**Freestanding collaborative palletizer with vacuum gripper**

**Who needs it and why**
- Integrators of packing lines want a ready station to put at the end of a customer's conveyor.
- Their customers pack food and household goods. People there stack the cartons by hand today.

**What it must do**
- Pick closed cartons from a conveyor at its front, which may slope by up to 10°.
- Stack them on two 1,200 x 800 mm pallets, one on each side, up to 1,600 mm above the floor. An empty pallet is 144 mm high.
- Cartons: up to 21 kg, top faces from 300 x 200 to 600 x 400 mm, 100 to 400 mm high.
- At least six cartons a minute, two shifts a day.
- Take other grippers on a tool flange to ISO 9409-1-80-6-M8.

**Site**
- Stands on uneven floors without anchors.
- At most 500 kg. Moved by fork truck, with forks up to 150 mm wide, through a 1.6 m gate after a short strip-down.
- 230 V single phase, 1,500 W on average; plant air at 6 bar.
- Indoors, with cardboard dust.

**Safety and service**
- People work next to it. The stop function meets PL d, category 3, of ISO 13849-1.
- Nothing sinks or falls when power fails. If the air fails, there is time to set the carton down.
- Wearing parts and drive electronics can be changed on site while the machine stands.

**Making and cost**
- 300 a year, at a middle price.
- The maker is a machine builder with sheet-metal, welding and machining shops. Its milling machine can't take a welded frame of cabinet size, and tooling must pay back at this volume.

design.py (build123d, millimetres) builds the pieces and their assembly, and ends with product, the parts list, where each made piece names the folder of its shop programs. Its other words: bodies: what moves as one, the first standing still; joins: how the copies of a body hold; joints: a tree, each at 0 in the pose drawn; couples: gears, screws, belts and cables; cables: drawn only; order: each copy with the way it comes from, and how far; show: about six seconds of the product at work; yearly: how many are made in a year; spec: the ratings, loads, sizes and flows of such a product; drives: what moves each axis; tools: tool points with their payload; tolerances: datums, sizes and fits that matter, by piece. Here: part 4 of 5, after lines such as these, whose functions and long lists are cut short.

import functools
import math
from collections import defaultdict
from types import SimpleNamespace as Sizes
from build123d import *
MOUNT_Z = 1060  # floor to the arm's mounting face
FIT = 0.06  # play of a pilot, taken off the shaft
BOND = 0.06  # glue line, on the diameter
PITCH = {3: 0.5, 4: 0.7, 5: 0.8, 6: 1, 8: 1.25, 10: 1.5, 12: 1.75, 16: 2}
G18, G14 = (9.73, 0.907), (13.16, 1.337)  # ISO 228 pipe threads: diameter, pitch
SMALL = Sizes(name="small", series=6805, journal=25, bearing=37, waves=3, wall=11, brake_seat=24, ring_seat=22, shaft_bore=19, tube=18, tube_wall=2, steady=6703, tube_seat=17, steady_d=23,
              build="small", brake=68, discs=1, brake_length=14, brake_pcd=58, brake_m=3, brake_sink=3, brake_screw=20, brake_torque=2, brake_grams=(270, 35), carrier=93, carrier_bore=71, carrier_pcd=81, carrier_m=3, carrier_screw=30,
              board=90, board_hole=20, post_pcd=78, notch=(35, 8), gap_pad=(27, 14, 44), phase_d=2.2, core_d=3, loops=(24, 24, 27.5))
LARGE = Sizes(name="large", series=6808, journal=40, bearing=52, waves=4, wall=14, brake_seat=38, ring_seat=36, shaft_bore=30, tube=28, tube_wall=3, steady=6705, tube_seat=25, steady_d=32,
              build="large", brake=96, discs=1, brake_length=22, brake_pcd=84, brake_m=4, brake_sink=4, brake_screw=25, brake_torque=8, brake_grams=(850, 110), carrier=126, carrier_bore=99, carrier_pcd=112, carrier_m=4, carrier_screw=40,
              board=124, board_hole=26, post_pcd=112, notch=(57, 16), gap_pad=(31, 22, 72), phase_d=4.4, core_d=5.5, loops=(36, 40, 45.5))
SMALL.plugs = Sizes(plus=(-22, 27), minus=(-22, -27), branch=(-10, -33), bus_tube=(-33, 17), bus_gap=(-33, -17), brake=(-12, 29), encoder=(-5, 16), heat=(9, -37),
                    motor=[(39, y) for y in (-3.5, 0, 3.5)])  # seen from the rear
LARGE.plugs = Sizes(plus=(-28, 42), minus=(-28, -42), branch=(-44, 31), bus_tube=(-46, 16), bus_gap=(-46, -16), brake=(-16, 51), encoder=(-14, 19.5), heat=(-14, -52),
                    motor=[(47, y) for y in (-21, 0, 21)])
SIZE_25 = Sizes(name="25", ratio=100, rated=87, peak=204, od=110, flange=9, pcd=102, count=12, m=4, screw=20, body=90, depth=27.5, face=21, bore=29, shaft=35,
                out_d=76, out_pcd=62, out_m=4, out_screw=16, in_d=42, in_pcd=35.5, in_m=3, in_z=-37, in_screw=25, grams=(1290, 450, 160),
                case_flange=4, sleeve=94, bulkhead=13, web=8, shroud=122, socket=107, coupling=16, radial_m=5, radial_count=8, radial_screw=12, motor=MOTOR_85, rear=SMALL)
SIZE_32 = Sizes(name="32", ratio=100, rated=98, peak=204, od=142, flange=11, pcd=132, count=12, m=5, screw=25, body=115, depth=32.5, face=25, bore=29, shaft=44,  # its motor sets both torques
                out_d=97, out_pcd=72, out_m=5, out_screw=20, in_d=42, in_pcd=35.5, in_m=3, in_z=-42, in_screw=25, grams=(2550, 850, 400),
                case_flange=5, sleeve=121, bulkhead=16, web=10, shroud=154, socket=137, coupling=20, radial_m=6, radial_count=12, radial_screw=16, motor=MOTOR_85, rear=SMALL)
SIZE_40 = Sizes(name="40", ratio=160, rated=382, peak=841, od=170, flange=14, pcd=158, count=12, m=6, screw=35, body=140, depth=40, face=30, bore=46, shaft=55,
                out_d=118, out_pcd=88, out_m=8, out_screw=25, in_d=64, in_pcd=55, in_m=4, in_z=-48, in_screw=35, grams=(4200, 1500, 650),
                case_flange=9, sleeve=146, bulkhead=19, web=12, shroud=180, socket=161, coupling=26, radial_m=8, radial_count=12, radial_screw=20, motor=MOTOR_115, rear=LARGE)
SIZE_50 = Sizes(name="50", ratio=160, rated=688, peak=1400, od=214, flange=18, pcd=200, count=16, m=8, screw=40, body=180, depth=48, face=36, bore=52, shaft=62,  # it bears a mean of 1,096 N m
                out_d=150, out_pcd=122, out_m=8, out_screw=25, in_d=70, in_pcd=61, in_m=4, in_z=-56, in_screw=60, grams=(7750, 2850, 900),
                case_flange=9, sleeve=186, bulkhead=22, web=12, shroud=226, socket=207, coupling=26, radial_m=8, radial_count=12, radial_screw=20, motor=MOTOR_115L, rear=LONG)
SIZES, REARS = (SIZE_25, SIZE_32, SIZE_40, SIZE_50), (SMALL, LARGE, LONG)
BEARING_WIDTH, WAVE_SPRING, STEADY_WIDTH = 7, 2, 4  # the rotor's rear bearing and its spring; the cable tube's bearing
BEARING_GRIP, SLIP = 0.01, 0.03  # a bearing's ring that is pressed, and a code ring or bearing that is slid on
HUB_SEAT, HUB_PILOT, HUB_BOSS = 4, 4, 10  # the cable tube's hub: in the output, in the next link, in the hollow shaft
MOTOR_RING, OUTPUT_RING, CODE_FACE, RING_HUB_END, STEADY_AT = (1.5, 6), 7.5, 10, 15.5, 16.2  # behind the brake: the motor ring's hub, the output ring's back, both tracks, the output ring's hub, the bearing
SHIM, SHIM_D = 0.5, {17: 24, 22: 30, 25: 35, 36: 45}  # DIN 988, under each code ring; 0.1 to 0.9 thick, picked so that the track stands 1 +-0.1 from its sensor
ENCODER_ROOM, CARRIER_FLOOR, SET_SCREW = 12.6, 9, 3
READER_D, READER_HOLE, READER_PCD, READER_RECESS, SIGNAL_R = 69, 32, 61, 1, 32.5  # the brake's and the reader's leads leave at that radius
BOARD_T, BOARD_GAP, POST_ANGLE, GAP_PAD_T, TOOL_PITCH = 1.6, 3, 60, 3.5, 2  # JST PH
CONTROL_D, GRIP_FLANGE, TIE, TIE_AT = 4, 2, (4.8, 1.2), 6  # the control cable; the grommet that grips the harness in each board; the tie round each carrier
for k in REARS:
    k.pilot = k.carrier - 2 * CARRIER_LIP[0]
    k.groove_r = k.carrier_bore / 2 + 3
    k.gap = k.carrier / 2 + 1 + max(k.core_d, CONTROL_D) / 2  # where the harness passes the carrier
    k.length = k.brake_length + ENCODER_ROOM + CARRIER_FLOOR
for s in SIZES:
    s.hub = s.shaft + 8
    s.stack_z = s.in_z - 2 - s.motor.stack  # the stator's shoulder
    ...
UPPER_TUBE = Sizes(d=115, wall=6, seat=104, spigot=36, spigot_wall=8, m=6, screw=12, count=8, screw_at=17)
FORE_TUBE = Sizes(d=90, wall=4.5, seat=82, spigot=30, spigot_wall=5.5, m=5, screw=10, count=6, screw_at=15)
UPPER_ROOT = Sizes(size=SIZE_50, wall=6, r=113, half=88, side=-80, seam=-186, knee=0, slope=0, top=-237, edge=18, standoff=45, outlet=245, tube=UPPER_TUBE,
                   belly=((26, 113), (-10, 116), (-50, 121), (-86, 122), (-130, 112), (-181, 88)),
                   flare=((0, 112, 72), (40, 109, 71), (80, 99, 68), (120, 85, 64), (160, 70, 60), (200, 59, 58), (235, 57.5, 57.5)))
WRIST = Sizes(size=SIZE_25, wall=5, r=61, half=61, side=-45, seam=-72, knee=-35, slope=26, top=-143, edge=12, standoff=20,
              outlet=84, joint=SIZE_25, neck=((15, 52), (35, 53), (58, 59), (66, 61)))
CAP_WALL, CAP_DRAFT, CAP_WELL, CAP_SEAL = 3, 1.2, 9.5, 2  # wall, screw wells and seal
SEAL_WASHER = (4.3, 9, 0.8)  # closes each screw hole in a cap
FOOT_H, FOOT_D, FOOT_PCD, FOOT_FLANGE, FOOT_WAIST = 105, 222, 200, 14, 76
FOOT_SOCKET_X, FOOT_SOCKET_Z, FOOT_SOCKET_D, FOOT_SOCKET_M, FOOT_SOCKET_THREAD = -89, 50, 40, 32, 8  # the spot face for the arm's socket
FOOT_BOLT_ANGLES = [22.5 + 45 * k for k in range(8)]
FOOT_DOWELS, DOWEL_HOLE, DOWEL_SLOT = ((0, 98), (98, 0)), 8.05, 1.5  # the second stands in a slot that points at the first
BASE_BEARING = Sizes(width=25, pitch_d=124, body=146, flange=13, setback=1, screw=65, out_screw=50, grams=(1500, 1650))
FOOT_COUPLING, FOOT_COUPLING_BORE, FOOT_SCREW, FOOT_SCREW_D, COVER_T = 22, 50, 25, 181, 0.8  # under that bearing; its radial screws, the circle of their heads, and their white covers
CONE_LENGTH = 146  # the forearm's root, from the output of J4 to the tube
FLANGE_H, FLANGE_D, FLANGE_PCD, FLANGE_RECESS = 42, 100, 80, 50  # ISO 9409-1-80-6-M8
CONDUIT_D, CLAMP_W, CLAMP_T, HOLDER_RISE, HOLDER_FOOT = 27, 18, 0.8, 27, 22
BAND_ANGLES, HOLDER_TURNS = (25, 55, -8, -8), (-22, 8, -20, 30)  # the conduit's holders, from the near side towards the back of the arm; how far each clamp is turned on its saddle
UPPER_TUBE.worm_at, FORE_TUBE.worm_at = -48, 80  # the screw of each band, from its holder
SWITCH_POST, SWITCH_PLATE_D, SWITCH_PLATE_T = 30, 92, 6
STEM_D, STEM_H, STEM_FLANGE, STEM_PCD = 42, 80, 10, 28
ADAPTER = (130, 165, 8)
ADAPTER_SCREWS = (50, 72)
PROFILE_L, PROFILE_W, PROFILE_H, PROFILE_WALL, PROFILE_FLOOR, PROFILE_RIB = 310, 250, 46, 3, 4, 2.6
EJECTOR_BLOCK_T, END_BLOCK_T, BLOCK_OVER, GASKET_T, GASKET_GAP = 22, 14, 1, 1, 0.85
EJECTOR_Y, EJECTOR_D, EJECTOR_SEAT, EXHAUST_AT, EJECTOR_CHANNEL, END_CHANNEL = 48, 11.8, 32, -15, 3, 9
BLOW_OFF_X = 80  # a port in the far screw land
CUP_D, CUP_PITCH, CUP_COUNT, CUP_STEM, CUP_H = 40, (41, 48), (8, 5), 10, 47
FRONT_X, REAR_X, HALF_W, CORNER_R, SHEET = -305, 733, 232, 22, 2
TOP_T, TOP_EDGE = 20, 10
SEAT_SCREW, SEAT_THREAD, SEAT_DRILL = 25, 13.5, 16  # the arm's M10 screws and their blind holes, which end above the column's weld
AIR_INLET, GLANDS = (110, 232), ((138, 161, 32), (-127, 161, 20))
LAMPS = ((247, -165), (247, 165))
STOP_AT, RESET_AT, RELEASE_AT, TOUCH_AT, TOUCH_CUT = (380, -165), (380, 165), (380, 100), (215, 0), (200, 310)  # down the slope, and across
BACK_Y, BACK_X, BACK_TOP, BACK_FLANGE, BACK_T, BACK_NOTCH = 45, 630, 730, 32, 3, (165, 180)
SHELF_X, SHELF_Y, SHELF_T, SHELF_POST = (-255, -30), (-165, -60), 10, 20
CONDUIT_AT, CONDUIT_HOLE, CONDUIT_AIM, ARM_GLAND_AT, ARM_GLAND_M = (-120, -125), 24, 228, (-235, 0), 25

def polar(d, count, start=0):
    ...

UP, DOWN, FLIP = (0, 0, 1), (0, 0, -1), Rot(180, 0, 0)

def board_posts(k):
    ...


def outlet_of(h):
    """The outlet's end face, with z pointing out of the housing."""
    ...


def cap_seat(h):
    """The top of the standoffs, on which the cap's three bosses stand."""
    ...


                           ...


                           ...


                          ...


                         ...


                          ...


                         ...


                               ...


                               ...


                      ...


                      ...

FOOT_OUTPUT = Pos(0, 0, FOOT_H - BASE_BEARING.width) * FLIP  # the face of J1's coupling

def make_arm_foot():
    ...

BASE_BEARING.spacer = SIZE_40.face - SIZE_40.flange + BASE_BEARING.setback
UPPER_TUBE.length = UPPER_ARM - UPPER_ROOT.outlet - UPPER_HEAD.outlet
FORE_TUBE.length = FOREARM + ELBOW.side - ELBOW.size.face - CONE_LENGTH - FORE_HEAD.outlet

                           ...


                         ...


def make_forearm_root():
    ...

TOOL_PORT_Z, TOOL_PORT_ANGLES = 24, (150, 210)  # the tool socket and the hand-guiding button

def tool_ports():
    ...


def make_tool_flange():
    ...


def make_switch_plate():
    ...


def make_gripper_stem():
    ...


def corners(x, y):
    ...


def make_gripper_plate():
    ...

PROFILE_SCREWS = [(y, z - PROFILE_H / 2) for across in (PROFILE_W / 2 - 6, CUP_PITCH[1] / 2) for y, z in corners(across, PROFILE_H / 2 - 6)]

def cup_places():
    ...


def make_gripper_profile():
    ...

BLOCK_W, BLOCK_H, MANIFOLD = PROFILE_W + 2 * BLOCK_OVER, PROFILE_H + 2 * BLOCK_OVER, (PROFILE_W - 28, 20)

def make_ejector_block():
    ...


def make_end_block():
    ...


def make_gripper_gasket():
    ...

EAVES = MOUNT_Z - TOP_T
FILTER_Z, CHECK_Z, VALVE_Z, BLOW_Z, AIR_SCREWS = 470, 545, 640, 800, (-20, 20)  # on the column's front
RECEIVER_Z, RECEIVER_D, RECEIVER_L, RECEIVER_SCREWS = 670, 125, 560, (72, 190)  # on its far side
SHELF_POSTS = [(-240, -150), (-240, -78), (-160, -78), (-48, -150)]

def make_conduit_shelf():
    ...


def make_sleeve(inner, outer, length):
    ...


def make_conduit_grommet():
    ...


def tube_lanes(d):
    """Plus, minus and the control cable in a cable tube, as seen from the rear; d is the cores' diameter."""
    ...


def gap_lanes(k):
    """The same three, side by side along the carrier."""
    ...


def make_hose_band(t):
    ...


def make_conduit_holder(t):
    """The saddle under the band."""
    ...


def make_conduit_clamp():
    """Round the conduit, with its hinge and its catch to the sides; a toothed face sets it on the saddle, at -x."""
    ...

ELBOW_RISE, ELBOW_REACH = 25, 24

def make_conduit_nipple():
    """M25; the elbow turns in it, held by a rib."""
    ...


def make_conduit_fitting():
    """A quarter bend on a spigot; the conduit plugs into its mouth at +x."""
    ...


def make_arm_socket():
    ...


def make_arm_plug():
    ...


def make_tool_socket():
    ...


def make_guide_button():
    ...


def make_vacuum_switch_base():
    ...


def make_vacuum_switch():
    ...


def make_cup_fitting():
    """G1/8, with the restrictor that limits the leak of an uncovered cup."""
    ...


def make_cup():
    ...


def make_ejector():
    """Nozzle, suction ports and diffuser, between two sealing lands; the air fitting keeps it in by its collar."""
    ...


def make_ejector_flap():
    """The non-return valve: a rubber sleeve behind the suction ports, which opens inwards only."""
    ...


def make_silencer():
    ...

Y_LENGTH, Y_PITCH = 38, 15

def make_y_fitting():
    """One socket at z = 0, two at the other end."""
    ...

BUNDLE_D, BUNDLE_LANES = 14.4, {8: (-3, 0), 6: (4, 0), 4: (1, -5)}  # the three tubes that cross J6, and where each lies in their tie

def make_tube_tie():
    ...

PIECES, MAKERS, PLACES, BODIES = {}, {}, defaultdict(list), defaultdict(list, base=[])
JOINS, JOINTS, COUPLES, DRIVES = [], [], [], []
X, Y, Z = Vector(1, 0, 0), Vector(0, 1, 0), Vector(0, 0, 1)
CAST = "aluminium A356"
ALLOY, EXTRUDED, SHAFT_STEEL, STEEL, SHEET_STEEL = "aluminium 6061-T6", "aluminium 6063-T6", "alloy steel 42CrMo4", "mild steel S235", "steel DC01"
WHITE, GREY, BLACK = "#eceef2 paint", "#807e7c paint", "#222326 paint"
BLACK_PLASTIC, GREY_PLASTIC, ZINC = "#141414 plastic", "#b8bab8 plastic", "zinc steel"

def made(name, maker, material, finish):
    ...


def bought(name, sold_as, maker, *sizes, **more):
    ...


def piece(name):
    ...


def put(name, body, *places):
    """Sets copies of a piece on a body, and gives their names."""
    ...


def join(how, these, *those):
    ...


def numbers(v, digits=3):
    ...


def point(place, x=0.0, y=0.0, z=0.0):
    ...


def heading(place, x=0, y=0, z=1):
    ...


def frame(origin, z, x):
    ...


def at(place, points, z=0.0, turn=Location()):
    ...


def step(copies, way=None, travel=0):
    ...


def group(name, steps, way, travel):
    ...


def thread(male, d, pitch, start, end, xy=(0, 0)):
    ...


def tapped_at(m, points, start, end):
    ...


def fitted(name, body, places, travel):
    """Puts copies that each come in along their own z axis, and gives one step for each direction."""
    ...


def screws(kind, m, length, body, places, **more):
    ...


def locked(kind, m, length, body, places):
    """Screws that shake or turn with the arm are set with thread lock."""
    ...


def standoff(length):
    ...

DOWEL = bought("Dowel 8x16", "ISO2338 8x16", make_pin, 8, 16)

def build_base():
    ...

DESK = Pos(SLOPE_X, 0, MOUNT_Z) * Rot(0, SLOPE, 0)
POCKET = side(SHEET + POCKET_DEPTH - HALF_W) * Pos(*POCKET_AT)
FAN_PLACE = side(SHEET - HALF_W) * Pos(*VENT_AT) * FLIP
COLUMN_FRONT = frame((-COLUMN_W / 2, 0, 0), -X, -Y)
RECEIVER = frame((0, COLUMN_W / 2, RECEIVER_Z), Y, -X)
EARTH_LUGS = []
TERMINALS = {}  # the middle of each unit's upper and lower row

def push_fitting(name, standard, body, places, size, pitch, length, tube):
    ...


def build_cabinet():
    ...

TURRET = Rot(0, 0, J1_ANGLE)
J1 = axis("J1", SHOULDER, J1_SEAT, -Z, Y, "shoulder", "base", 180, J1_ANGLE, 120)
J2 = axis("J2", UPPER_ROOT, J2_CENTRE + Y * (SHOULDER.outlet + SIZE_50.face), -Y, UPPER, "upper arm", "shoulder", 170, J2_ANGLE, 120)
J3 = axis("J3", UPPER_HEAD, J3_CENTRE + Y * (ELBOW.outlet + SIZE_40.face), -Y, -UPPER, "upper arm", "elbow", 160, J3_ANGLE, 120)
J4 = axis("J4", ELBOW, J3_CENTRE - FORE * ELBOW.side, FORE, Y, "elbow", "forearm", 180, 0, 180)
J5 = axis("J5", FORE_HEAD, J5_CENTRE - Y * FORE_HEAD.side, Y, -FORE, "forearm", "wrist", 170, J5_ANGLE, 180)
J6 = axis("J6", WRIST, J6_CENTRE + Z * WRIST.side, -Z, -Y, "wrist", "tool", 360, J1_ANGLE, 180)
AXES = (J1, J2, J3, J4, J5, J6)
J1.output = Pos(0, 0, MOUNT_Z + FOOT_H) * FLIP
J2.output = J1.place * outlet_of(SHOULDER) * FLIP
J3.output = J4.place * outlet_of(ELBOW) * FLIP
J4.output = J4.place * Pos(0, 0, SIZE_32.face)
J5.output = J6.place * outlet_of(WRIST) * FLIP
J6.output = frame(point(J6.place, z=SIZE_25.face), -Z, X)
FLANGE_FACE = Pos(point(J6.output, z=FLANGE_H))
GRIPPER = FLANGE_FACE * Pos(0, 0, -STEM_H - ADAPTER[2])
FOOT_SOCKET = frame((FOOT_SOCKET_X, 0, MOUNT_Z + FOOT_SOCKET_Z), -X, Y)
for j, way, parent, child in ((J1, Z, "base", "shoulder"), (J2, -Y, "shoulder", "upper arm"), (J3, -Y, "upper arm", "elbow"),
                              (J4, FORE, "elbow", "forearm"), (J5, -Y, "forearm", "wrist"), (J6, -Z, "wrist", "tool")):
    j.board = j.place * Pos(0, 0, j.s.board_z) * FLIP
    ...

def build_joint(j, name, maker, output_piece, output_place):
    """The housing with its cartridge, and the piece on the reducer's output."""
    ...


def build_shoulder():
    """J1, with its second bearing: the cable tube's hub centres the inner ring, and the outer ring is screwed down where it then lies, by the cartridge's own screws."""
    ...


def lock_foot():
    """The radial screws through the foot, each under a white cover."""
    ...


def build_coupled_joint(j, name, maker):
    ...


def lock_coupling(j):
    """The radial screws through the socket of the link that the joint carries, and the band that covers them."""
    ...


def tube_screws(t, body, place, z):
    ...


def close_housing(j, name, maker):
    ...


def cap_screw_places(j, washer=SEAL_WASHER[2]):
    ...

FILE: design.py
UPPER_TUBE.place, FORE_TUBE.place = J2.place * outlet_of(UPPER_ROOT), J4.output * Pos(0, 0, CONE_LENGTH)
ARM_PLUG = "M28, 48 V, two contacts of 70 A and seven of 5 A, shell on earth"


def build_arm():
    dowels = put(DOWEL, "base", *at(Location(), FOOT_DOWELS, MOUNT_Z - 8))
    join("press", dowels, ["Top plate-1"])
    foot = put(made("Arm foot", make_arm_foot, CAST, WHITE), "base", Pos(0, 0, MOUNT_Z))
    socket = bought("Arm socket", f"panel socket {ARM_PLUG}", make_arm_socket, material="brass", finish="nickel", threads=[thread(True, FOOT_SOCKET_M, 1.5, 0, -FOOT_SOCKET_THREAD), thread(True, 28, 1, 4, 18)])
    steps = [step(dowels, Z, 20), step(foot, Z, 30)] + locked("Socket screw", 10, SEAT_SCREW, "base", at(Location(), polar(FOOT_PCD, 8, FOOT_BOLT_ANGLES[0]), MOUNT_Z + FOOT_FLANGE)) + fitted(socket, "base", [FOOT_SOCKET], 20)

    shoulder = build_shoulder() + group("upper arm root", build_coupled_joint(J2, "Upper arm root", make_upper_arm_root), -heading(J2.place), 40) + lock_coupling(J2)
    steps += group("shoulder", shoulder, Z, BASE_BEARING.width + FOOT_COUPLING + 10) + lock_foot()
    t = UPPER_TUBE
    tube = put(made("Upper arm tube", make_upper_arm_tube, ALLOY, WHITE), "upper arm", t.place)
    steps += [step(tube, heading(t.place), t.spigot + 10)] + tube_screws(t, "upper arm", t.place, t.screw_at)
    steps += group("upper arm head", build_coupled_joint(J3, "Upper arm head", make_upper_arm_head), heading(t.place), t.spigot + 10) + tube_screws(t, "upper arm", t.place, t.length - t.screw_at)
    join("glue", tube, J2.housing, J3.housing)

    steps += group("elbow", build_coupled_joint(J4, "Elbow housing", make_elbow_housing), heading(J3.place), 40) + lock_coupling(J3)
    root = put(made("Forearm root", make_forearm_root, CAST, WHITE), "forearm", J4.output)
    steps += [step(root, heading(J4.place), 30)] + lock_coupling(J4)
    t = FORE_TUBE
    tube = put(made("Forearm tube", make_forearm_tube, ALLOY, WHITE), "forearm", t.place)
    steps += [step(tube, heading(t.place), t.spigot + 10)] + tube_screws(t, "forearm", t.place, t.screw_at)
    steps += group("forearm head", build_coupled_joint(J5, "Forearm head", make_forearm_head), heading(t.place), t.spigot + 10) + tube_screws(t, "forearm", t.place, t.length - t.screw_at)
    join("glue", tube, root, J5.housing)

    wrist = build_joint(J6, "Wrist housing", make_wrist_housing, made("Tool flange", make_tool_flange, "aluminium 7075-T6", "aluminium"), J6.output)
    for port, name, sold_as, maker, finish in zip(tool_ports(), ("Tool socket", "Guiding button"), ("tool socket M8, 48 V 2 A, with cap", "hand-guiding push button M8"),
                                                  (make_tool_socket, make_guide_button), ("nickel", BLACK_PLASTIC)):
        wrist += fitted(bought(name, sold_as, maker, material="brass", finish=finish, threads=[thread(True, 8, 1, 0, -7)]), "tool", [J6.output * port.location], 12)
    steps += group("wrist", wrist, heading(J5.place), 40) + lock_coupling(J5)

    for j, name, maker in ((J1, "Shoulder cap", make_shoulder_cap), (J2, "Upper arm root cap", make_upper_arm_root_cap), (J3, "Upper arm head cap", make_upper_arm_head_cap),
                           (J4, "Elbow cap", make_elbow_cap), (J5, "Wrist cap", make_wrist_cap)):
        steps += close_housing(j, name, maker) + screws("Socket screw", 4, 10, j.link, cap_screw_places(j))
    return steps + close_housing(J6, "Wrist cap", make_wrist_cap) + fitted(standoff(SWITCH_POST), "wrist", cap_screw_places(J6), 25)


# ================================================================ The gripper and the dress pack

SWITCH_PLATE = J6.place * Pos(0, 0, cap_seat(WRIST) - CAP_WALL - SEAL_WASHER[2] - SWITCH_POST) * FLIP
BLOCK_PLACES = [GRIPPER * frame((k * (PROFILE_L / 2 + GASKET_GAP), 0, -PROFILE_H / 2), X * k, Y * k) for k in (-1, 1)]
EJECTOR_PORTS = [BLOCK_PLACES[0] * frame((x, BLOCK_H / 2, EJECTOR_BLOCK_T / 2 + 1), Y, X) for x in (-EJECTOR_Y, EJECTOR_Y)]
SENSE_PORT = BLOCK_PLACES[0] * Pos(0, 0, EJECTOR_BLOCK_T)
BLOW_OFF_PORT = GRIPPER * Pos(BLOW_OFF_X, ADAPTER_SCREWS[1])
SPARE_TURNS, COIL_START = 2, -110  # each tube's loose turns round the stem, and the angle where they begin; J6 winds on one more, or takes one off
BLOW_COIL = Sizes(d=6, r=42, beyond=130, top=60, bottom=14)  # the tube, its radius, how many degrees it runs on, and its heights over the profile
AIR_COIL = Sizes(d=8, r=54, beyond=0, top=62, bottom=16)
SENSE_COIL = Sizes(d=4, r=66, beyond=0, top=70, bottom=18)
TUBE_TIE = GRIPPER * frame((20, -92, 78), (-4, 5, -1), (1, 1, 1))
Y_OFFSET, Y_RISE, Y_TILT = 50, 12, 30  # from the end of the air tube's coil
Y_FITTING = GRIPPER * Rot(0, 0, COIL_START - AIR_COIL.beyond) * Pos(AIR_COIL.r, -Y_OFFSET, AIR_COIL.bottom + Y_RISE) * Rot(-Y_TILT, 0, 0) * frame((0, 0, 0), -Y, -X)
HOLDER_SEATS = [(t, body, z) for t, body in ((UPPER_TUBE, "upper arm"), (FORE_TUBE, "forearm")) for z in (t.screw_at, t.length - t.screw_at)]
HOLDERS = [t.place * Pos(0, 0, z) * Rot(0, 0, 180 + angle) for (t, _, z), angle in zip(HOLDER_SEATS, BAND_ANGLES)]
CLAMPS = [place * Pos(t.d / 2 + HOLDER_RISE, 0) * Rot(turn, 0, 0) for place, (t, _, _), turn in zip(HOLDERS, HOLDER_SEATS, HOLDER_TURNS)]
CONDUIT_FITTING = Pos(*CONDUIT_AT, MOUNT_Z + SHELF_POST + SHELF_T) * Rot(0, 0, CONDUIT_AIM)  # it swivels after the conduit, and is set low, so that the upper arm passes 25 mm above it


def build_gripper():
    dowel = put(DOWEL, "tool", FLANGE_FACE * Pos(0, -FLANGE_PCD / 2, -8))
    join("press", dowel, J6.carried)
    steps = [step(dowel, -Z, 20), step(put(made("Gripper stem", make_gripper_stem, ALLOY, "aluminium"), "tool", FLANGE_FACE), -Z, 20)]
    steps += locked("Socket screw", 8, 20, "tool", at(FLANGE_FACE, polar(FLANGE_PCD, 6), -STEM_FLANGE, FLIP))
    steps += [step(put(made("Gripper plate", make_gripper_plate, ALLOY, "aluminium"), "tool", GRIPPER), -Z, 20)]
    steps += locked("Countersunk screw", 6, 20, "tool", at(GRIPPER, polar(STEM_PCD, 4, 45), 0.18, FLIP))

    body = [step(put(made("Gripper profile", make_gripper_profile, EXTRUDED, "aluminium"), "tool", GRIPPER))]
    for place, name, maker, thick, length in zip(BLOCK_PLACES, ("Ejector block", "End block"), (make_ejector_block, make_end_block), (EJECTOR_BLOCK_T, END_BLOCK_T), (30, 20)):
        body += fitted(made("Gripper gasket", make_gripper_gasket, "rubber NBR", "black rubber"), "tool", [place * Pos(0, 0, -GASKET_GAP)], 10)
        body += fitted(made(name, maker, ALLOY, "#1c3a78 paint"), "tool", [place], 10)
        body += locked("Socket screw", 5, length, "tool", at(place, [(y, z + PROFILE_H / 2) for y, z in PROFILE_SCREWS], thick - 6))
    unit, places = "vacuum ejector cartridge with non-return flap, 140 NL/min at 5.5 bar", [p * Pos(0, 0, -9) for p in EJECTOR_PORTS]
    body.append(step(put(bought("Ejector", unit, make_ejector, material="brass", finish="brass"), "tool", *places)
                     + put(bought("Ejector flap", unit, make_ejector_flap, material="rubber NBR", finish="black rubber"), "tool", *places), Z, 40))
    body += push_fitting("Air fitting", "G1/4", "tool", EJECTOR_PORTS, *G14, 7, 8) + push_fitting("Sense fitting", "M5, self-sealing,", "tool", [SENSE_PORT], 5, PITCH[5], 4, 4)
    body += push_fitting("Blow-off fitting", "M5, with non-return valve,", "tool", [BLOW_OFF_PORT], 5, PITCH[5], 4, 6)
    silencer = bought("Silencer", "through-flow air silencer G1/4", make_silencer, material="bronze", finish="nickel", threads=[thread(True, *G14, 0, -5)])
    body += fitted(silencer, "tool", at(BLOCK_PLACES[0], [(x, EXHAUST_AT) for x in (-EJECTOR_Y, EJECTOR_Y)], EJECTOR_BLOCK_T), 10)
    places = at(GRIPPER, cup_places(), -PROFILE_H)
    unit = f"bellows suction cup {CUP_D} mm on a G1/8 fitting with restrictor"
    fittings = put(bought("Cup fitting", unit, make_cup_fitting, material="aluminium", finish="#1c2f55 paint", threads=[thread(True, *G18, 0, 6)]), "tool", *places)
    cups = put(bought("Suction cup", unit, make_cup, material="silicone", finish="#1670c8 plastic"), "tool", *places)
    steps += group("gripper", body + [step(fittings + cups, -Z, 10)], -Z, 20)
    steps += locked("Socket screw", 6, 16, "tool", at(GRIPPER, corners(*ADAPTER_SCREWS), ADAPTER[2]))
    return steps + fitted(bought("Y fitting", "push-in Y connector for 8 mm tube", make_y_fitting, material="PBT", finish="#e9e9e6 plastic"), "tool", [Y_FITTING], 20)  # it hangs on its tubes


def build_dress_pack():
    plate_top, unit = SWITCH_PLATE * Pos(0, 0, SWITCH_PLATE_T), "vacuum switch 24 V with signal lamp"
    switch = [step(put(made("Switch plate", make_switch_plate, ALLOY, "aluminium"), "wrist", SWITCH_PLATE)),
              step(put(bought("Vacuum switch base", unit, make_vacuum_switch_base, material="PA6", finish="#2c3033 plastic", threads=tapped_at(4, polar(30, 2, 90), 0, 11)), "wrist", plate_top)
                   + put(bought("Vacuum switch", unit, make_vacuum_switch, material="PC", finish="#2c3033 plastic", grams=110), "wrist", plate_top), Z, 10)]
    steps = group("vacuum switch", switch + screws("Socket screw", 4, 16, "wrist", at(SWITCH_PLATE, polar(30, 2, 90), 0, FLIP)), Z, 20)
    steps += locked("Socket screw", 4, 12, "wrist", at(plate_top, board_posts(SMALL)))
    tie = put(bought("Tube tie", f"heat-stabilised cable tie {TIE[0]} mm", make_tube_tie, material="PA6", finish=BLACK_PLASTIC, flexible=True), "wrist", TUBE_TIE)
    steps.append({"put": tie, "in_place": "tied"})  # it hangs on the air tubes, and keeps the sense tube out of the tool socket's way

    for place, clamp_place, (t, body, _), tube in zip(HOLDERS, CLAMPS, HOLDER_SEATS, 2 * ["Upper arm tube-1"] + 2 * ["Forearm tube-1"]):
        band = put(bought(f"Hose band {t.d}", f"worm-drive hose band for {t.d} mm", make_hose_band, t, material="stainless steel", finish="stainless steel", flexible=True), body, place)
        unit = f"conduit holder NW23 with a gripping rib, set in steps on its saddle, for a {t.d} mm arm"
        holder = put(bought(f"Conduit holder {t.d}", unit, make_conduit_holder, t, material="PA6", finish="#2c3033 plastic"), body, place)
        clamp = put(bought(f"Conduit clamp {t.d}", unit, make_conduit_clamp, material="PA6", finish="#2c3033 plastic"), body, clamp_place)
        join("clamp", band, [tube], holder)
        steps += [step(holder + clamp, heading(place, 1, 0, 0), 20), {"put": band, "in_place": "wound"}]  # opened, led through the holder and drawn tight by its worm screw, which is one piece with it

    posts = put(bought("Shelf post", "spacer 6.4 x 12 x 20", make_sleeve, 6.4, 12, SHELF_POST, material="steel", finish="blackened steel"), "base", *at(Location(), SHELF_POSTS, MOUNT_Z))
    shelf = put(made("Conduit shelf", make_conduit_shelf, ALLOY, "aluminium"), "base", Pos(0, 0, MOUNT_Z + SHELF_POST))
    unit = "swivel elbow conduit fitting NW23, M25"
    fitting = (put(bought("Conduit nipple", unit, make_conduit_nipple, material="brass", finish="nickel", threads=[thread(True, 25, 1.5, 0, -9)]), "base", CONDUIT_FITTING)
               + put(bought("Conduit fitting", unit, make_conduit_fitting, material="PA6", finish="#2c3033 plastic"), "conduit elbow", CONDUIT_FITTING))
    JOINTS.append({"name": "conduit swivel", "type": "hinge", "on": "base", "moves": "conduit elbow", "at": numbers(CONDUIT_FITTING.position), "axis": [0, 0, 1], "slack": True})
    grommet = put(bought("Conduit grommet", f"sleeve grommet for a {CONDUIT_HOLE} mm hole", make_conduit_grommet, material="rubber EPDM", finish="black rubber"), "base", Pos(*CONDUIT_AT, MOUNT_Z))
    steps += [step(posts + grommet, Z, 30)] + group("shelf", [step(shelf), step(fitting, Z, 15)], -Y, 150)
    steps += screws("Countersunk screw", 6, 45, "base", at(Location(), SHELF_POSTS, MOUNT_Z + SHELF_POST + SHELF_T - 0.08))
    plug = bought("Arm plug", f"cable plug {ARM_PLUG}", make_arm_plug, material="brass", finish="#2c3033 plastic", grams=190, threads=[thread(False, 28, 1, 0, 12)])
    return steps + fitted(plug, "base", [FOOT_SOCKET * Pos(0, 0, 6)], 20)


ORDER = build_base() + build_cabinet() + build_arm() + build_gripper() + build_dress_pack()


# ================================================================ Cables and hoses

# A cable that joins two units is drawn as one sheath, whatever cores it has; plugs and ferrules at its ends are left out
CABLES = []
RED_CORE, BLACK_CORE, BUS_CORE, EARTH_CORE, GREY_SHEATH, PALE_TUBE = "red rubber", "black rubber", "#6a3fa0 rubber", "#9ab820 rubber", "grey rubber", "#e9e9e6 plastic"


def cable(d, finish, stations):
    CABLES.append({"d": d, "finish": finish, "through": [[body, numbers(p, 2), numbers(way.normalized())] for body, p, way in stations]})


def on(body, place, *points):
    return [(body, point(place, *p)) for p in points]


def fixed(*points):
    return on("base", Location(), *points)

def laid(d, finish, *turns, bend=4):
    """Runs straight from turn to turn, round each in a bend of so many diameters where there is room."""
    legs = [b[1] - a[1] for a, b in zip(turns, turns[1:])]
    stations = [(*turns[0], legs[0])]
    for k, (body, p) in enumerate(turns[1:-1]):
        u, v = legs[k], legs[k + 1]
        cut = min(bend * d * math.tan(math.radians(u.get_angle(v) / 2)), u.length / (2 if k else 1), v.length / (2 if k < len(legs) - 2 else 1))
        stations += [(body, p - u.normalized() * cut, u), (body, p + v.normalized() * cut, v)]
    stations.append((*turns[-1], legs[-1]))
    cable(d, finish, [s for s, before in zip(stations, [None] + stations) if not before or (s[1] - before[1]).length > 0.5])


def hung(*stations):
    """Stations on a smooth curve; where no heading is given, it lies between the way in and the way out."""
    legs = [(b[1] - a[1]).normalized() for a, b in zip(stations, stations[1:])]
    return [s if len(s) > 2 else (*s, legs[max(k - 1, 0)] + legs[min(k, len(legs) - 1)]) for k, s in enumerate(stations)]


def leaving(body, place, z=0.0, way=1):
    return body, point(place, z=z), heading(place) * way


# ---- In the arm: two FEP cores and the control cable, from board to board through the cable tubes and past the motor cases
# The cores are 10 mm2 as far as J3 and 2.5 mm2 beyond. They end in upright ring lugs, those that come and go under one screw; plus and minus have screws of different sizes.
# Lugs and the control cable's latching plug pass every tube, so the harness goes in ready made as the links are joined.
PHASE_CORES = ("#e07820 rubber", "#7a4a2a rubber", "#f0f0ec rubber")
HARNESS, LUG_SIDE = (RED_CORE, BLACK_CORE, BUS_CORE), 4.5


def into_tube(j, n):
    """Cable n of the harness, from its terminal or plug to its lane in the cable tube."""
    p, z = j.s.rear.plugs, j.s.rear.loops[1]
    plug = (p.branch if j is J3 else (p.plus[0] - LUG_SIDE, p.plus[1]), (p.minus[0] - LUG_SIDE, p.minus[1]), p.bus_tube)[n]
    return on(j.link, j.board, (*plug, BOARD_T), (*plug, z), (*tube_lanes(j.tube_core)[n], z))


def into_gap(j, n, aim=None, lane=None):
    """Over the board's edge and forward beside the motor case, to the outlet's axis or to the line of the next cable tube."""
    k, p = j.s.rear, j.s.rear.plugs
    plug, y, z = ((p.plus[0] + LUG_SIDE, p.plus[1]), (p.minus[0] + LUG_SIDE, p.minus[1]), p.bus_gap)[n], gap_lanes(k)[n if lane is None else lane], k.loops[2]
    turn = point(j.place.inverse(), *aim) if aim else Vector(0, -y, j.h.side)
    return on(j.link, j.board, (*plug, BOARD_T), (*plug, z), (k.gap, y, z)) + on(j.link, j.place, (k.gap, turn.Y, turn.Z))


for n, colour in enumerate(HARNESS):
    riser, d = point(J1.board, *tube_lanes(J1.tube_core)[n]), CONTROL_D if n == 2 else LARGE.core_d
    laid(d, colour, ("base", point(FOOT_SOCKET, riser.Y, -riser.X, 3 - FOOT_SOCKET_THREAD)), ("base", Vector(riser.X, riser.Y, FOOT_SOCKET.position.Z - riser.X)), *reversed(into_tube(J1, n)))
    laid(d, colour, *into_gap(J2, n), *reversed(into_gap(J3, n, lane=(1, 0, 2)[n])))
    for tubed, other in ((J2, J1), (J3, J4), (J4, J5), (J5, J6)):
        laid(CONTROL_D if n == 2 else tubed.tube_core, colour, *into_tube(tubed, n), *reversed(into_gap(other, n, point(tubed.board, *tube_lanes(tubed.tube_core)[n]))))
tool_lanes = tube_lanes(J6.tube_core)
for port, (x, y), d, lanes in zip(tool_ports(), (SMALL.plugs.branch, SMALL.plugs.bus_tube), (2.2, 1.8), (tool_lanes[:2], [(tool_lanes[2][0], k * CONTROL_D / 4) for k in (1, -1)])):
    for k, lane, colour in zip((1, -1), lanes, HARNESS):
        below, z = point(J6.output.inverse(), *point(J6.board, *lane)), SMALL.loops[1]
        laid(d, colour, *on("wrist", J6.board, (x, y + k * d / 2, BOARD_T), (x, y + k * d / 2, z), (*lane, z)), ("tool", point(J6.output, below.X, below.Y, TOOL_PORT_Z + k * d / 2)),
             ("tool", point(J6.output * port.location, -k * d / 2, 0, -7)))
for j in AXES:  # the motor's leads are 6 mm2 in the large joints and 1.5 mm2 in the small ones
    s, k = j.s, j.s.rear
    r, z = k.groove_r + 3, k.loops[0]
    for way, pad, colour in zip((1, 0, -1), k.plugs.motor, PHASE_CORES):
        x = way * (k.phase_d + 0.1)
        laid(k.phase_d, colour, *on(j.link, j.board, (*pad, BOARD_T), (*pad, z), (x, -r, z)), *on(j.link, j.place, (x, r, s.wall_z + 2)))
    laid(1.6, GREY_SHEATH, *on(j.link, j.board, (*k.plugs.heat, BOARD_T), (*k.plugs.heat, 20), (0, -r - 3, 20)), *on(j.link, j.place, (0, r + 3, s.case_z), (0, r - 2, s.wall_z + 2)))  # the winding's thermistor
    for plug, x, ends, colour in ((k.plugs.brake, -1.2, (s.floor_z - 2, s.brake_z), "#2050b0 rubber"), (k.plugs.encoder, 1.2, (s.floor_z,), GREY_SHEATH)):
        laid(2, colour, *on(j.link, j.board, (*plug, BOARD_T), (*plug, 19), (x, k.notch[0], 19), (x, k.notch[0], -2)), *on(j.link, j.place, *[(x, -SIGNAL_R, end) for end in ends]))

# ---- The conduit, with both air tubes and the vacuum switch's lead in it. Its holders grip it, so that the bow at the shoulder and the loop at the elbow each keep their length.
# The bow is 915 long. With bends of three diameters it needs 630 over the far pallet, and 870 at the end of J1's range with the upper arm leaning 20 degrees back.
# The loop is as long, and lets J3 fold right back.
# Its corrugation and what runs inside it are left out
CONDUIT_BOW = (("conduit elbow", (-267, -262, 1179), (-74, 3, 69)), ("shoulder", (-235, -154, 1418), (54, 54, 64)), ("upper arm", (-109, 134, 1442), (47, 73, 51)))
CONDUIT_END = (-1000, -45, 1620)
held = [(body, place.position, heading(place)) for place, (_, body, _) in zip(CLAMPS, HOLDER_SEATS)]
conduit = hung(("conduit elbow", point(CONDUIT_FITTING, ELBOW_REACH - 3, 0, ELBOW_RISE), heading(CONDUIT_FITTING, 1, 0, 0)),
               *[(body, point(TURRET, *p), heading(TURRET, *way)) for body, p, way in CONDUIT_BOW],
               held[0], *on("upper arm", TURRET, (-88, 185, 1603)), held[1],
               *on("upper arm", TURRET, (-297, 157, 2052)), *on("elbow", TURRET, (-269, -74, 2052), (-324, -216, 1950), (-410, -235, 1939), (-554, -97, 1986)),
               held[2], *on("forearm", TURRET, (-752, -92, 1954)), held[3], *on("forearm", TURRET, CONDUIT_END))
cable(CONDUIT_D, "#26282b plastic", conduit)
mouth = conduit[-1]


def spare_turns(c):
    """Through the tie, and clockwise down the gripper's stem. The three coils lie one inside the other and have the same hand, so they close and open together."""
    angle = 360 * SPARE_TURNS + c.beyond
    n, drop = angle // 90, c.top - c.bottom
    places = [GRIPPER * Rot(0, 0, COIL_START - angle * k / n) * Pos(c.r, 0, c.top - drop * k / n) for k in range(n + 1)]
    return ([leaving("wrist", TUBE_TIE * Pos(*BUNDLE_LANES[c.d]))]
            + [("tool" if k > n / 2 else "wrist", p.position, heading(p, 0, -c.r * math.radians(angle), -drop)) for k, p in enumerate(places)])


# The air, blow-off and sense tubes are of polyurethane. They come in under the flange and leave at the stem's foot, so that the gripper's fittings turn below them.
cable(AIR_COIL.d, PALE_TUBE, hung(mouth, *on("wrist", GRIPPER, (61, -182, 58), (31, -122, 81)), *spare_turns(AIR_COIL), leaving("tool", Y_FITTING), leaving("tool", Y_FITTING, Y_LENGTH / 2)))
for port, x in zip(EJECTOR_PORTS, (Y_PITCH / 2, -Y_PITCH / 2)):
    socket = Y_FITTING * Pos(x, 0, Y_LENGTH)
    cable(8, PALE_TUBE, hung(leaving("tool", socket, -Y_LENGTH / 2), leaving("tool", socket), ("tool", point(port, z=58) + X * 28 + Y * (4 - 2 * x)), leaving("tool", port, 20, -1), leaving("tool", port, 6, -1)))
cable(BLOW_COIL.d, PALE_TUBE, hung(mouth, *on("wrist", GRIPPER, (80, -172, 56), (60, -116, 86)), *spare_turns(BLOW_COIL), *on("tool", GRIPPER, (10, 73, 22), (63, 75, 41)),
                                   leaving("tool", BLOW_OFF_PORT, 18, -1), leaving("tool", BLOW_OFF_PORT, 6, -1)))
cable(4, BLACK_CORE, hung(mouth, *on("forearm", TURRET, (-1012, -25, 1597), (-1030, 10, 1640)), *on("wrist", TURRET, (-1008, 110, 1800)), ("wrist", point(SWITCH_PLATE, z=26) + X * 29, -X)))
cable(SENSE_COIL.d, PALE_TUBE, hung(("wrist", point(SWITCH_PLATE, z=26) + Y * 29, Y), *on("wrist", GRIPPER, (14, 62, 320), (76, 14, 220), (68, -78, 130), (42, -110, 96)), *spare_turns(SENSE_COIL),
                                    *on("tool", GRIPPER, (-85, -42, 18), (-170, -5, 36)), ("tool", point(SENSE_PORT, 0, 25, 38), -Z), leaving("tool", SENSE_PORT, 19, -1), leaving("tool", SENSE_PORT, 6, -1)))

# ---- From the arm's plug into the cabinet, and what comes in at the front; mains, air and the carton sensors' leads end on the floor, and run on to the plant
plug_end, top_gland = point(FOOT_SOCKET, z=78), Vector(*ARM_GLAND_AT, MOUNT_Z)
AISLE_Y, WIRING_Y = -165, BACK_Y - 150


def terminal(name, row, x=0.0, out=0.0):
    """A screw terminal on a unit, and the turn in front of it."""
    p = point(TERMINALS[name][row], x)
    return [("base", p), ("base", Vector(p.X, WIRING_Y - out, p.Z))]


def jumper(d, colour, a, b, out=0.0):
    laid(d, colour, *terminal(*a, out), *reversed(terminal(*b, out)))


def to_terminal(d, colour, turns, *end):
    laid(d, colour, *turns, *reversed(terminal(*end)))


ARM_TERMINAL = terminal("Arm terminals", 0, 0, 60)
laid(14, "#3f9a3a rubber", *fixed(plug_end, (top_gland.X, 0, plug_end.Z), (top_gland.X, 0, 900), (-160, AISLE_Y, 780), (ARM_TERMINAL[1][1].X, AISLE_Y, 780)), *reversed(ARM_TERMINAL), bend=3.3)
for d, colour, (y, z), over, end in ((11, BLACK_CORE, GLANDS[1][:2], 75, ("Mains terminals", 1, -11)), (8, BLACK_CORE, (GLANDS[0][0] - 4.5, GLANDS[0][1]), 110, ("IO module", 1, -22)),
                                     (8, BLACK_CORE, (GLANDS[0][0] + 4.5, GLANDS[0][1]), 135, ("IO module", 1, 0))):
    cable(d, colour, hung(*fixed((-520, over - 20, 30), (-610, over - 10, 42), (-660, over, 105), (-595, over, 156), (-450, (y + over) / 2, 145)), ("base", Vector(FRONT_X - 35, y, z), X), ("base", Vector(FRONT_X + 10, y, z), X)))
    to_terminal(d, colour, fixed((FRONT_X + 10, y, z), (-220, y, z), (-190, AISLE_Y, 290), (point(TERMINALS[end[0]][1], end[2]).X, AISLE_Y, 290)), *end)
cable(12, PALE_TUBE, hung(*fixed((-520, 150, 30), (-612, 150, 40), (-660, 140, 105), (-560, 115, 195)), ("base", Vector(FRONT_X - 6, *AIR_INLET), X)))

# ---- In the cabinet
regulator, check, valve, blow = [COLUMN_FRONT * Pos(0, z, deep) for z, deep in ((FILTER_Z - 45, 28), (CHECK_Z, 20), (VALVE_Z, 20), (BLOW_Z, 20))]
air_in, riser, receiver_port = point(regulator, -25), (*CONDUIT_AT, MOUNT_Z + SHELF_POST + 8), point(RECEIVER, 0, -RECEIVER_L / 2, RECEIVER_D / 2 + 2)
laid(12, PALE_TUBE, *fixed((FRONT_X + 14, *AIR_INLET), (-200, *AIR_INLET), (air_in.X, 120, air_in.Z), air_in))
for d, a, b, way in ((8, point(regulator, 25), point(check, 12, -15), -Y), (8, point(check, 12, 15), point(valve, 12, -20), -Y), (6, point(check, -12, 15), point(blow, -12, -20), Y)):
    laid(d, PALE_TUBE, *fixed(a, a + way * 60, b + way * 60, b))
branch = point(check, -12, -15)
laid(8, PALE_TUBE, *fixed(branch, (branch.X, receiver_port.Y, branch.Z), (branch.X, receiver_port.Y, receiver_port.Z - 50), receiver_port - Z * 50, receiver_port))
for d, out, (x, y) in ((8, point(valve, 12, 20), (3.5, -2)), (6, point(blow, 12, 20), (-1, 4.5))):
    laid(d, PALE_TUBE, *fixed(out, (riser[0] + x, riser[1] + y, out.Z), (riser[0] + x, riser[1] + y, riser[2])))
to_terminal(4, BLACK_CORE, fixed((riser[0] - 5, riser[1] - 2, riser[2]), (riser[0] - 5, riser[1] - 2, 820), (-60, AISLE_Y, 740), (460, AISLE_Y, 740)), "IO module", 0, -44)
for start, x, z in ((point(valve, 11, 55, 10), -33, 690), (point(blow, 11, 55, 10), 0, 700), (point(check, 11, 0, 45), 11, 680)):
    to_terminal(4, BLACK_CORE, fixed(start, (start.X, -150, start.Z), (-60, -150, z), (470, -150, z)), "IO module", 0, x)
for (x, y), place in zip(LAMPS, (-22, -11)):
    to_terminal(4, GREY_SHEATH, fixed((x, y, EAVES - 4), (x, y, 960), (x + 20, -110, 900), (480, -110, 750)), "IO module", 0, place)

for k, lug in enumerate(EARTH_LUGS):  # frame, front panel, near panel, far panel; a panel's lead hangs in a loop, so that the panel can be stood aside
    lane, slack = (AISLE_Y + 20 + 5 * k, 230 + 5 * k), [(-170, 0, 170 + 5 * k), (-200, 0, 480 + 5 * k)] * (k > 0)
    to_terminal(3.5, EARTH_CORE, fixed(point(lug, 19, 0, 2.6), point(lug, 60, 0, 2.6), *slack, (-170, *lane), (180, *lane)), "Mains terminals", 1, 11)
for d, x, end in ((7, -15, ("Mains terminals", 0, 0)), (7, 0, ("Circuit breaker", 0, 0)), (5, 15, ("Buffered supply", 0, -20))):  # the third pole lies in the battery's lead
    to_terminal(d, GREY_SHEATH, on("base", POCKET, (x, -30, -35), (x, -110, -35)), *end)
jumper(7, GREY_SHEATH, ("Circuit breaker", 1, -6), ("Drive supply", 0, -80))
jumper(5, GREY_SHEATH, ("Circuit breaker", 1, 6), ("Buffered supply", 0, -45), 40)
for end, out in ((("Arm terminals", 1, -11), 20), (("Drive supply", 0, -60), 5), (("Buffered supply", 0, -35), 50)):
    jumper(3.5, EARTH_CORE, ("Mains terminals", 1, 0), end, out)
for colour, a, b, out in ((RED_CORE, ("Drive supply", 0, 40), ("First contactor", 1, 0), 0), (RED_CORE, ("First contactor", 0, 0), ("Second contactor", 0, 0), 0),
                          (RED_CORE, ("Second contactor", 1, 0), ("Bypass contactor", 1, 0), 70), (RED_CORE, ("Bypass contactor", 0, 0), ("Arm terminals", 1, 0), 20),
                          (BLACK_CORE, ("Drive supply", 0, 70), ("Arm terminals", 1, 11), 30)):  # 10 mm2
    jumper(6, colour, a, b, out)
for row in (0, 1):
    jumper(3, RED_CORE, ("Precharge resistor", row, 0), ("Bypass contactor", row, -11))
jumper(7, BLACK_CORE, ("Brake chopper", 0, -20), ("Arm terminals", 0, 11), 50)
for a, b, out in ((("Buffered supply", 0, 0), ("Control supply", 1, 0), 30), (("Buffered supply", 0, 15), ("Arm terminals", 0, 5), 25),
                  (("Buffered supply", 0, 30), ("Rail monitor", 0, 5), 20), (("Rail monitor", 0, -5), ("Safety relay", 0, 8), 30), (("Safety relay", 1, -8), ("Arm terminals", 1, 5), 15),
                  (("Arm terminals", 1, 16), ("Rail monitor", 1, 5), 45), (("Rail monitor", 1, -5), ("Bypass contactor", 1, 11), 10), (("Drive supply", 0, 90), ("Safety relay", 1, -3), 55),
                  (("Control supply", 0, 0), ("Control terminals", 0, -11), 40), (("Control terminals", 0, 0), ("Controller", 0, 60), 10),
                  (("Control terminals", 1, -11), ("Safety relay", 1, 0), 10), (("Control terminals", 1, 11), ("IO module", 1, 33), 0),
                  (("Safety relay", 0, -5), ("First contactor", 0, -11), 25), (("Safety relay", 0, 5), ("Second contactor", 0, 11), 15),
                  (("Controller", 0, 30), ("Safety relay", 0, 0), 35), (("Controller", 0, 0), ("IO module", 0, 22), 45), (("Controller", 0, -30), ("Arm terminals", 0, -11), 0)):
    jumper(4, GREY_SHEATH, a, b, out)
to_terminal(3, BLACK_CORE, on("base", FAN_PLACE, (0, 59, 20), (0, 80, 20), (0, 500, 40), (120, 500, 60), (200, 250, 90)), "Control terminals", 0, 11)  # it hangs in a loop too
for place, end in ((STOP_AT, ("Safety relay", 1, -5)), (RESET_AT, ("Safety relay", 1, 5)), (RELEASE_AT, ("Arm terminals", 0, 16))):
    to_terminal(4, "#e8c020 rubber", on("base", DESK, (*place, -SHEET - 45), (*place, -90), (place[0], -130, -140)), *end)
to_terminal(6, BLACK_CORE, on("base", DESK, (*TOUCH_AT, -38), (*TOUCH_AT, -80), (TOUCH_AT[0], -110, -130)), "Controller", 0, -60)


# ================================================================ Tolerances

def fits(datums, *features):
    """Each feature is a round face: its radius, a height on it, its class, and its roughness if that counts."""
    return {"general": "ISO 2768-mK", "datums": [[r, 0, z] for r, z in datums], "features": [{"at": [r, 0, z], "size": size, **({"ra": ra[0]} if ra else {})} for r, z, size, *ra in features]}


def limit(name, at, **words):
    TOLERANCES[name]["features"].append({"at": numbers(at), **words})


TOLERANCES, LENGTH_LIMIT = {}, 0.05
for s in SIZES:
    m, k = s.motor, s.rear
    TOLERANCES[f"Motor case {s.name}"] = fits([(s.body / 2 + 1.5, 0), (s.body / 2, -5)], (s.body / 2, -5, "H7"), (m.od / 2, s.stack_z + 5, "H7"), (k.bearing / 2, s.wall_z - 3, "H7", 0.8),
                                              (s.sleeve / 2, -s.case_flange - 5, "h7"), ((k.pilot - SLIP) / 2, s.case_z + 1.5, "h7"))
    TOLERANCES[f"Rotor shaft {m.name}"] = fits([(s.in_d / 2 - 1, 0), (s.in_d / 2, 2)], (s.in_d / 2, 2, "H7"), ((m.bore - BOND) / 2, -5, "h7"), ((k.journal + BEARING_GRIP) / 2, s.wall_z - s.in_z - 3, "js5", 0.4),
                                               (-(k.brake_seat - FIT) / 2, s.brake_z - s.in_z + 5, "h8"), ((k.ring_seat - SLIP) / 2, s.brake_z - s.in_z - 3, "js7"))
    TOLERANCES[f"Cable tube {s.name}"] = fits([(k.tube / 2 - 1, 0), (k.tube / 2, -5)], ((k.tube_seat - SLIP) / 2, s.brake_z - s.face - STEADY_AT, "js7", 0.8))
    TOLERANCES[f"Tube hub {s.name}"] = fits([(s.hub / 2 - 2, -HUB_SEAT), ((s.hub - FIT) / 2, 0)], ((s.hub - FIT) / 2, 0, "js7"), ((k.tube + BOND) / 2, -5, "H8"))
    TOLERANCES[f"Coupling flange {s.name}"] = fits([(s.hub / 2 + 3, 0), (s.hub / 2, 3)], (s.hub / 2, 3, "H7"), ((s.socket - FIT) / 2, 2, "js7"))
for k in REARS:
    TOLERANCES[f"Board carrier {k.build}"] = fits([(k.carrier_bore / 2 + 1, 0), (k.pilot / 2, 1)], (k.pilot / 2, 1, "H7"), (READER_D / 2, -k.brake_length - ENCODER_ROOM - READER_RECESS / 2, "H8"),
                                                  ((k.steady_d - BEARING_GRIP) / 2, -k.brake_length - STEADY_AT - STEADY_WIDTH / 2, "JS7", 0.8))

# The lengths that set the encoders' gaps add up to +-0.2, and the reducer's height to as much again; the shims take that up.
for s in SIZES:
    k = s.rear
    limit(f"Motor case {s.name}", (k.bearing / 2 + 2, 0, s.case_z), place=LENGTH_LIMIT)
    limit(f"Cable tube {s.name}", ((k.tube + k.tube_seat) / 4, 0, s.brake_z - s.face - OUTPUT_RING + SHIM), place=LENGTH_LIMIT)
    limit(f"Tube hub {s.name}", (k.tube / 2 - 1, 0, 0), place=LENGTH_LIMIT)
for s in (SIZE_25, SIZE_40, SIZE_50):
    limit(f"Rotor shaft {s.motor.name}", (-(s.rear.ring_seat + s.rear.brake_seat) / 4, 0, s.brake_z - s.in_z - MOTOR_RING[0] + SHIM), place=LENGTH_LIMIT)
for k in REARS:
    limit(f"Board carrier {k.build}", (2 - READER_D / 2, 0, -k.brake_length - ENCODER_ROOM - READER_RECESS), place=LENGTH_LIMIT)

# From link to link: a coupling has 0.04 to 0.13 of play in its socket, and a bonded spigot 0.06 to 0.15 in its tube.
for j in AXES:
    h, name, bore = j.h, j.housing[0].rsplit("-", 1)[0], ((j.s.sleeve + FIT) / 2, -j.s.case_flange - 5)
    TOLERANCES[name] = fits([(-bore[0] - 1.2, -j.s.case_flange), (-bore[0], bore[1])], (-bore[0], bore[1], "H8"))
    if hasattr(h, "joint"):
        limit(name, point(outlet_of(h), h.joint.socket / 2, 0, -3), size="H7")
    else:
        limit(name, point(outlet_of(h), (h.tube.seat - BOND) / 2, 0, 5), size="h7")
for name, t in (("Upper arm tube", UPPER_TUBE), ("Forearm tube", FORE_TUBE)):
    TOLERANCES[name] = fits([(t.d / 2 - 1, 0), (t.seat / 2, 5)], (t.seat / 2, 5, "H8"), (t.seat / 2, t.length - 5, "H8"))
s, foot_floor = SIZE_32, FOOT_OUTPUT.position.Z - FOOT_COUPLING
TOLERANCES["Forearm root"] = fits([(s.socket / 2 - 1.5, s.coupling), (s.socket / 2, 3)], (s.socket / 2, 3, "H7"), ((FORE_TUBE.seat - BOND) / 2, CONE_LENGTH + 5, "h7"))
s = SIZE_40
TOLERANCES["Arm foot"] = fits([(FOOT_D / 2 - 3, 0), (s.socket / 2, foot_floor + 3)], (s.socket / 2, foot_floor + 3, "H7"))
TOLERANCES["Foot coupling"] = fits([(s.hub / 2 + 3, 0), ((s.hub - FIT) / 2, -2)], ((s.hub - FIT) / 2, -2, "js7"), ((s.socket - FIT) / 2, 2, "js7"))
TOLERANCES["Bearing spacer"] = fits([(s.body / 2 + 3, 0), ((s.body + FIT) / 2, 5)], ((s.body + FIT) / 2, 5, "H8"))
limit("Bearing spacer", (s.body / 2 + 3, 0, BASE_BEARING.spacer), place=0.005)  # about the measured step
limit("Arm foot", (*FOOT_DOWELS[0], 5), size="H7", position=0.1)
TOLERANCES["Top plate"] = {"general": "ISO 2768-mK", "datums": [[0, 0, TOP_T], [*FOOT_DOWELS[0], TOP_T - 5]], "features": []}
for x, y in FOOT_DOWELS:
    limit("Top plate", (x, y, TOP_T - 5), size="H7", position=0.2)

# ISO 9409-1-80-6-M8: recess and pin hole are H7
TOLERANCES["Tool flange"] = fits([(FLANGE_D / 2 - 3, FLANGE_H), (FLANGE_RECESS / 2, FLANGE_H - 3)], (FLANGE_RECESS / 2, FLANGE_H - 3, "H7"), (SIZE_25.hub / 2, 3, "H7"))
TOLERANCES["Gripper stem"] = fits([(FLANGE_D / 2 - 3, 0), ((FLANGE_RECESS - FIT) / 2, 2)], ((FLANGE_RECESS - FIT) / 2, 2, "js7"))
limit("Tool flange", (0, FLANGE_PCD / 2, FLANGE_H - 5), size="H7", position=0.04)
limit("Gripper stem", (0, -FLANGE_PCD / 2, -5), size="H7", position=0.04)


if __name__ == "__main__":
    assembly = Compound(children=[
        *[place * piece("Dowel 8x16") for place in PLACES["Dowel 8x16"]],  # Dowel 8x16
        *[place * piece("Deck plate") for place in PLACES["Deck plate"]],  # Deck plate
        *[place * piece("Deck skirt") for place in PLACES["Deck skirt"]],  # Deck skirt
        *[place * piece("Rear rail") for place in PLACES["Rear rail"]],  # Rear rail
        *[place * piece("Foot boss") for place in PLACES["Foot boss"]],  # Foot boss
        *[place * piece("Cross beam") for place in PLACES["Cross beam"]],  # Cross beam
        *[place * piece("Weld nut M16") for place in PLACES["Weld nut M16"]],  # Weld nut M16
        *[place * piece("Outrigger sleeve") for place in PLACES["Outrigger sleeve"]],  # Outrigger sleeve
        *[place * piece("Crush tube") for place in PLACES["Crush tube"]],  # Crush tube
        *[place * piece("Beam packer") for place in PLACES["Beam packer"]],  # Beam packer
        *[place * piece("Washer M10") for place in PLACES["Washer M10"]],  # Washer M10
        *[place * piece("Hexagon bolt M10x90") for place in PLACES["Hexagon bolt M10x90"]],  # Hexagon bolt M10x90
        *[place * piece("Lock nut M10") for place in PLACES["Lock nut M10"]],  # Lock nut M10
        *[place * piece("Outrigger") for place in PLACES["Outrigger"]],  # Outrigger
        *[place * piece("Tube plug") for place in PLACES["Tube plug"]],  # Tube plug
        *[place * piece("Foot insert") for place in PLACES["Foot insert"]],  # Foot insert
        *[place * piece("Button screw M6x10") for place in PLACES["Button screw M6x10"]],  # Button screw M6x10
        *[place * piece("Foot bell 70") for place in PLACES["Foot bell 70"]],  # Foot bell 70
        *[place * piece("Foot pad 70") for place in PLACES["Foot pad 70"]],  # Foot pad 70
        *[place * piece("Lock nut M16") for place in PLACES["Lock nut M16"]],  # Lock nut M16
        *[place * piece("Outer foot stem") for place in PLACES["Outer foot stem"]],  # Outer foot stem
        *[place * piece("Outer foot base") for place in PLACES["Outer foot base"]],  # Outer foot base
        *[place * piece("Foot bell 110") for place in PLACES["Foot bell 110"]],  # Foot bell 110
        *[place * piece("Foot pad 110") for place in PLACES["Foot pad 110"]],  # Foot pad 110
        *[place * piece("Column plate") for place in PLACES["Column plate"]],  # Column plate
        *[place * piece("Column") for place in PLACES["Column"]],  # Column
        *[place * piece("Gusset") for place in PLACES["Gusset"]],  # Gusset
        *[place * piece("Top plate") for place in PLACES["Top plate"]],  # Top plate
        *[place * piece("Near side frame") for place in PLACES["Near side frame"]],  # Near side frame
        *[place * piece("Far side frame") for place in PLACES["Far side frame"]],  # Far side frame
        *[place * piece("Switch rim") for place in PLACES["Switch rim"]],  # Switch rim
        *[place * piece("Side rim") for place in PLACES["Side rim"]],  # Side rim
        *[place * piece("Switch pocket") for place in PLACES["Switch pocket"]],  # Switch pocket
        *[place * piece("Front rim") for place in PLACES["Front rim"]],  # Front rim
        *[place * piece("Front header") for place in PLACES["Front header"]],  # Front header
        *[place * piece("Front sill") for place in PLACES["Front sill"]],  # Front sill
        *[place * piece("Rear shell") for place in PLACES["Rear shell"]],  # Rear shell
        *[place * piece("Floor angle") for place in PLACES["Floor angle"]],  # Floor angle
        *[place * piece("Earth stud") for place in PLACES["Earth stud"]],  # Earth stud
        *[place * piece("Washer M8") for place in PLACES["Washer M8"]],  # Washer M8
        *[place * piece("Earth lug") for place in PLACES["Earth lug"]],  # Earth lug
        *[place * piece("Earth lock washer") for place in PLACES["Earth lock washer"]],  # Earth lock washer
        *[place * piece("Nut M6") for place in PLACES["Nut M6"]],  # Nut M6
        *[place * piece("Washer M12") for place in PLACES["Washer M12"]],  # Washer M12
        *[place * piece("Hexagon bolt M12x30") for place in PLACES["Hexagon bolt M12x30"]],  # Hexagon bolt M12x30
        *[place * piece("Hexagon bolt M10x20") for place in PLACES["Hexagon bolt M10x20"]],  # Hexagon bolt M10x20
        *[place * piece("Back plate") for place in PLACES["Back plate"]],  # Back plate
        *[place * piece("Rivet nut M5") for place in PLACES["Rivet nut M5"]],  # Rivet nut M5
        *[place * piece("Controller") for place in PLACES["Controller"]],  # Controller
        *[place * piece("Button screw M5x16") for place in PLACES["Button screw M5x16"]],  # Button screw M5x16
        *[place * piece("Drive supply") for place in PLACES["Drive supply"]],  # Drive supply
        *[place * piece("Buffered supply") for place in PLACES["Buffered supply"]],  # Buffered supply
        *[place * piece("Brake chopper") for place in PLACES["Brake chopper"]],  # Brake chopper
        *[place * piece("Mounting rail") for place in PLACES["Mounting rail"]],  # Mounting rail
        *[place * piece("Mains terminals") for place in PLACES["Mains terminals"]],  # Mains terminals
        *[place * piece("Circuit breaker") for place in PLACES["Circuit breaker"]],  # Circuit breaker
        *[place * piece("Control supply") for place in PLACES["Control supply"]],  # Control supply
        *[place * piece("First contactor") for place in PLACES["First contactor"]],  # First contactor
        *[place * piece("Second contactor") for place in PLACES["Second contactor"]],  # Second contactor
        *[place * piece("Arm terminals") for place in PLACES["Arm terminals"]],  # Arm terminals
        *[place * piece("Safety relay") for place in PLACES["Safety relay"]],  # Safety relay
        *[place * piece("IO module") for place in PLACES["IO module"]],  # IO module
        *[place * piece("Control terminals") for place in PLACES["Control terminals"]],  # Control terminals
        *[place * piece("Short mounting rail") for place in PLACES["Short mounting rail"]],  # Short mounting rail
        *[place * piece("Precharge resistor") for place in PLACES["Precharge resistor"]],  # Precharge resistor
        *[place * piece("Bypass contactor") for place in PLACES["Bypass contactor"]],  # Bypass contactor
        *[place * piece("Rail monitor") for place in PLACES["Rail monitor"]],  # Rail monitor
        *[place * piece("Socket screw M6x12") for place in PLACES["Socket screw M6x12"]],  # Socket screw M6x12
        *[place * piece("Socket screw M5x10") for place in PLACES["Socket screw M5x10"]],  # Socket screw M5x10
        *[place * piece("Filter regulator") for place in PLACES["Filter regulator"]],  # Filter regulator
        *[place * piece("Check block") for place in PLACES["Check block"]],  # Check block

        *[place * piece("Air valve") for place in PLACES["Air valve"]],  # Air valve
        *[place * piece("Blow-off valve") for place in PLACES["Blow-off valve"]],  # Blow-off valve
        *[place * piece("Air receiver") for place in PLACES["Air receiver"]],  # Air receiver
        *[place * piece("Touch panel") for place in PLACES["Touch panel"]],  # Touch panel
        *[place * piece("Button screw M4x16") for place in PLACES["Button screw M4x16"]],  # Button screw M4x16
        *[place * piece("Nut M4") for place in PLACES["Nut M4"]],  # Nut M4
        *[place * piece("Stop button") for place in PLACES["Stop button"]],  # Stop button
        *[place * piece("Reset button") for place in PLACES["Reset button"]],  # Reset button
        *[place * piece("Release button") for place in PLACES["Release button"]],  # Release button
        *[place * piece("Contact block") for place in PLACES["Contact block"]],  # Contact block
        *[place * piece("Lamp base") for place in PLACES["Lamp base"]],  # Lamp base
        *[place * piece("Lamp dome") for place in PLACES["Lamp dome"]],  # Lamp dome
        *[place * piece("Isolator body") for place in PLACES["Isolator body"]],  # Isolator body
        *[place * piece("Isolator spindle") for place in PLACES["Isolator spindle"]],  # Isolator spindle
        *[place * piece("Isolator plate") for place in PLACES["Isolator plate"]],  # Isolator plate
        *[place * piece("Isolator knob") for place in PLACES["Isolator knob"]],  # Isolator knob
        *[place * piece("Cable gland M32") for place in PLACES["Cable gland M32"]],  # Cable gland M32
        *[place * piece("Back nut M32") for place in PLACES["Back nut M32"]],  # Back nut M32
        *[place * piece("Cable gland M20") for place in PLACES["Cable gland M20"]],  # Cable gland M20
        *[place * piece("Back nut M20") for place in PLACES["Back nut M20"]],  # Back nut M20
        *[place * piece("Cable gland M25") for place in PLACES["Cable gland M25"]],  # Cable gland M25
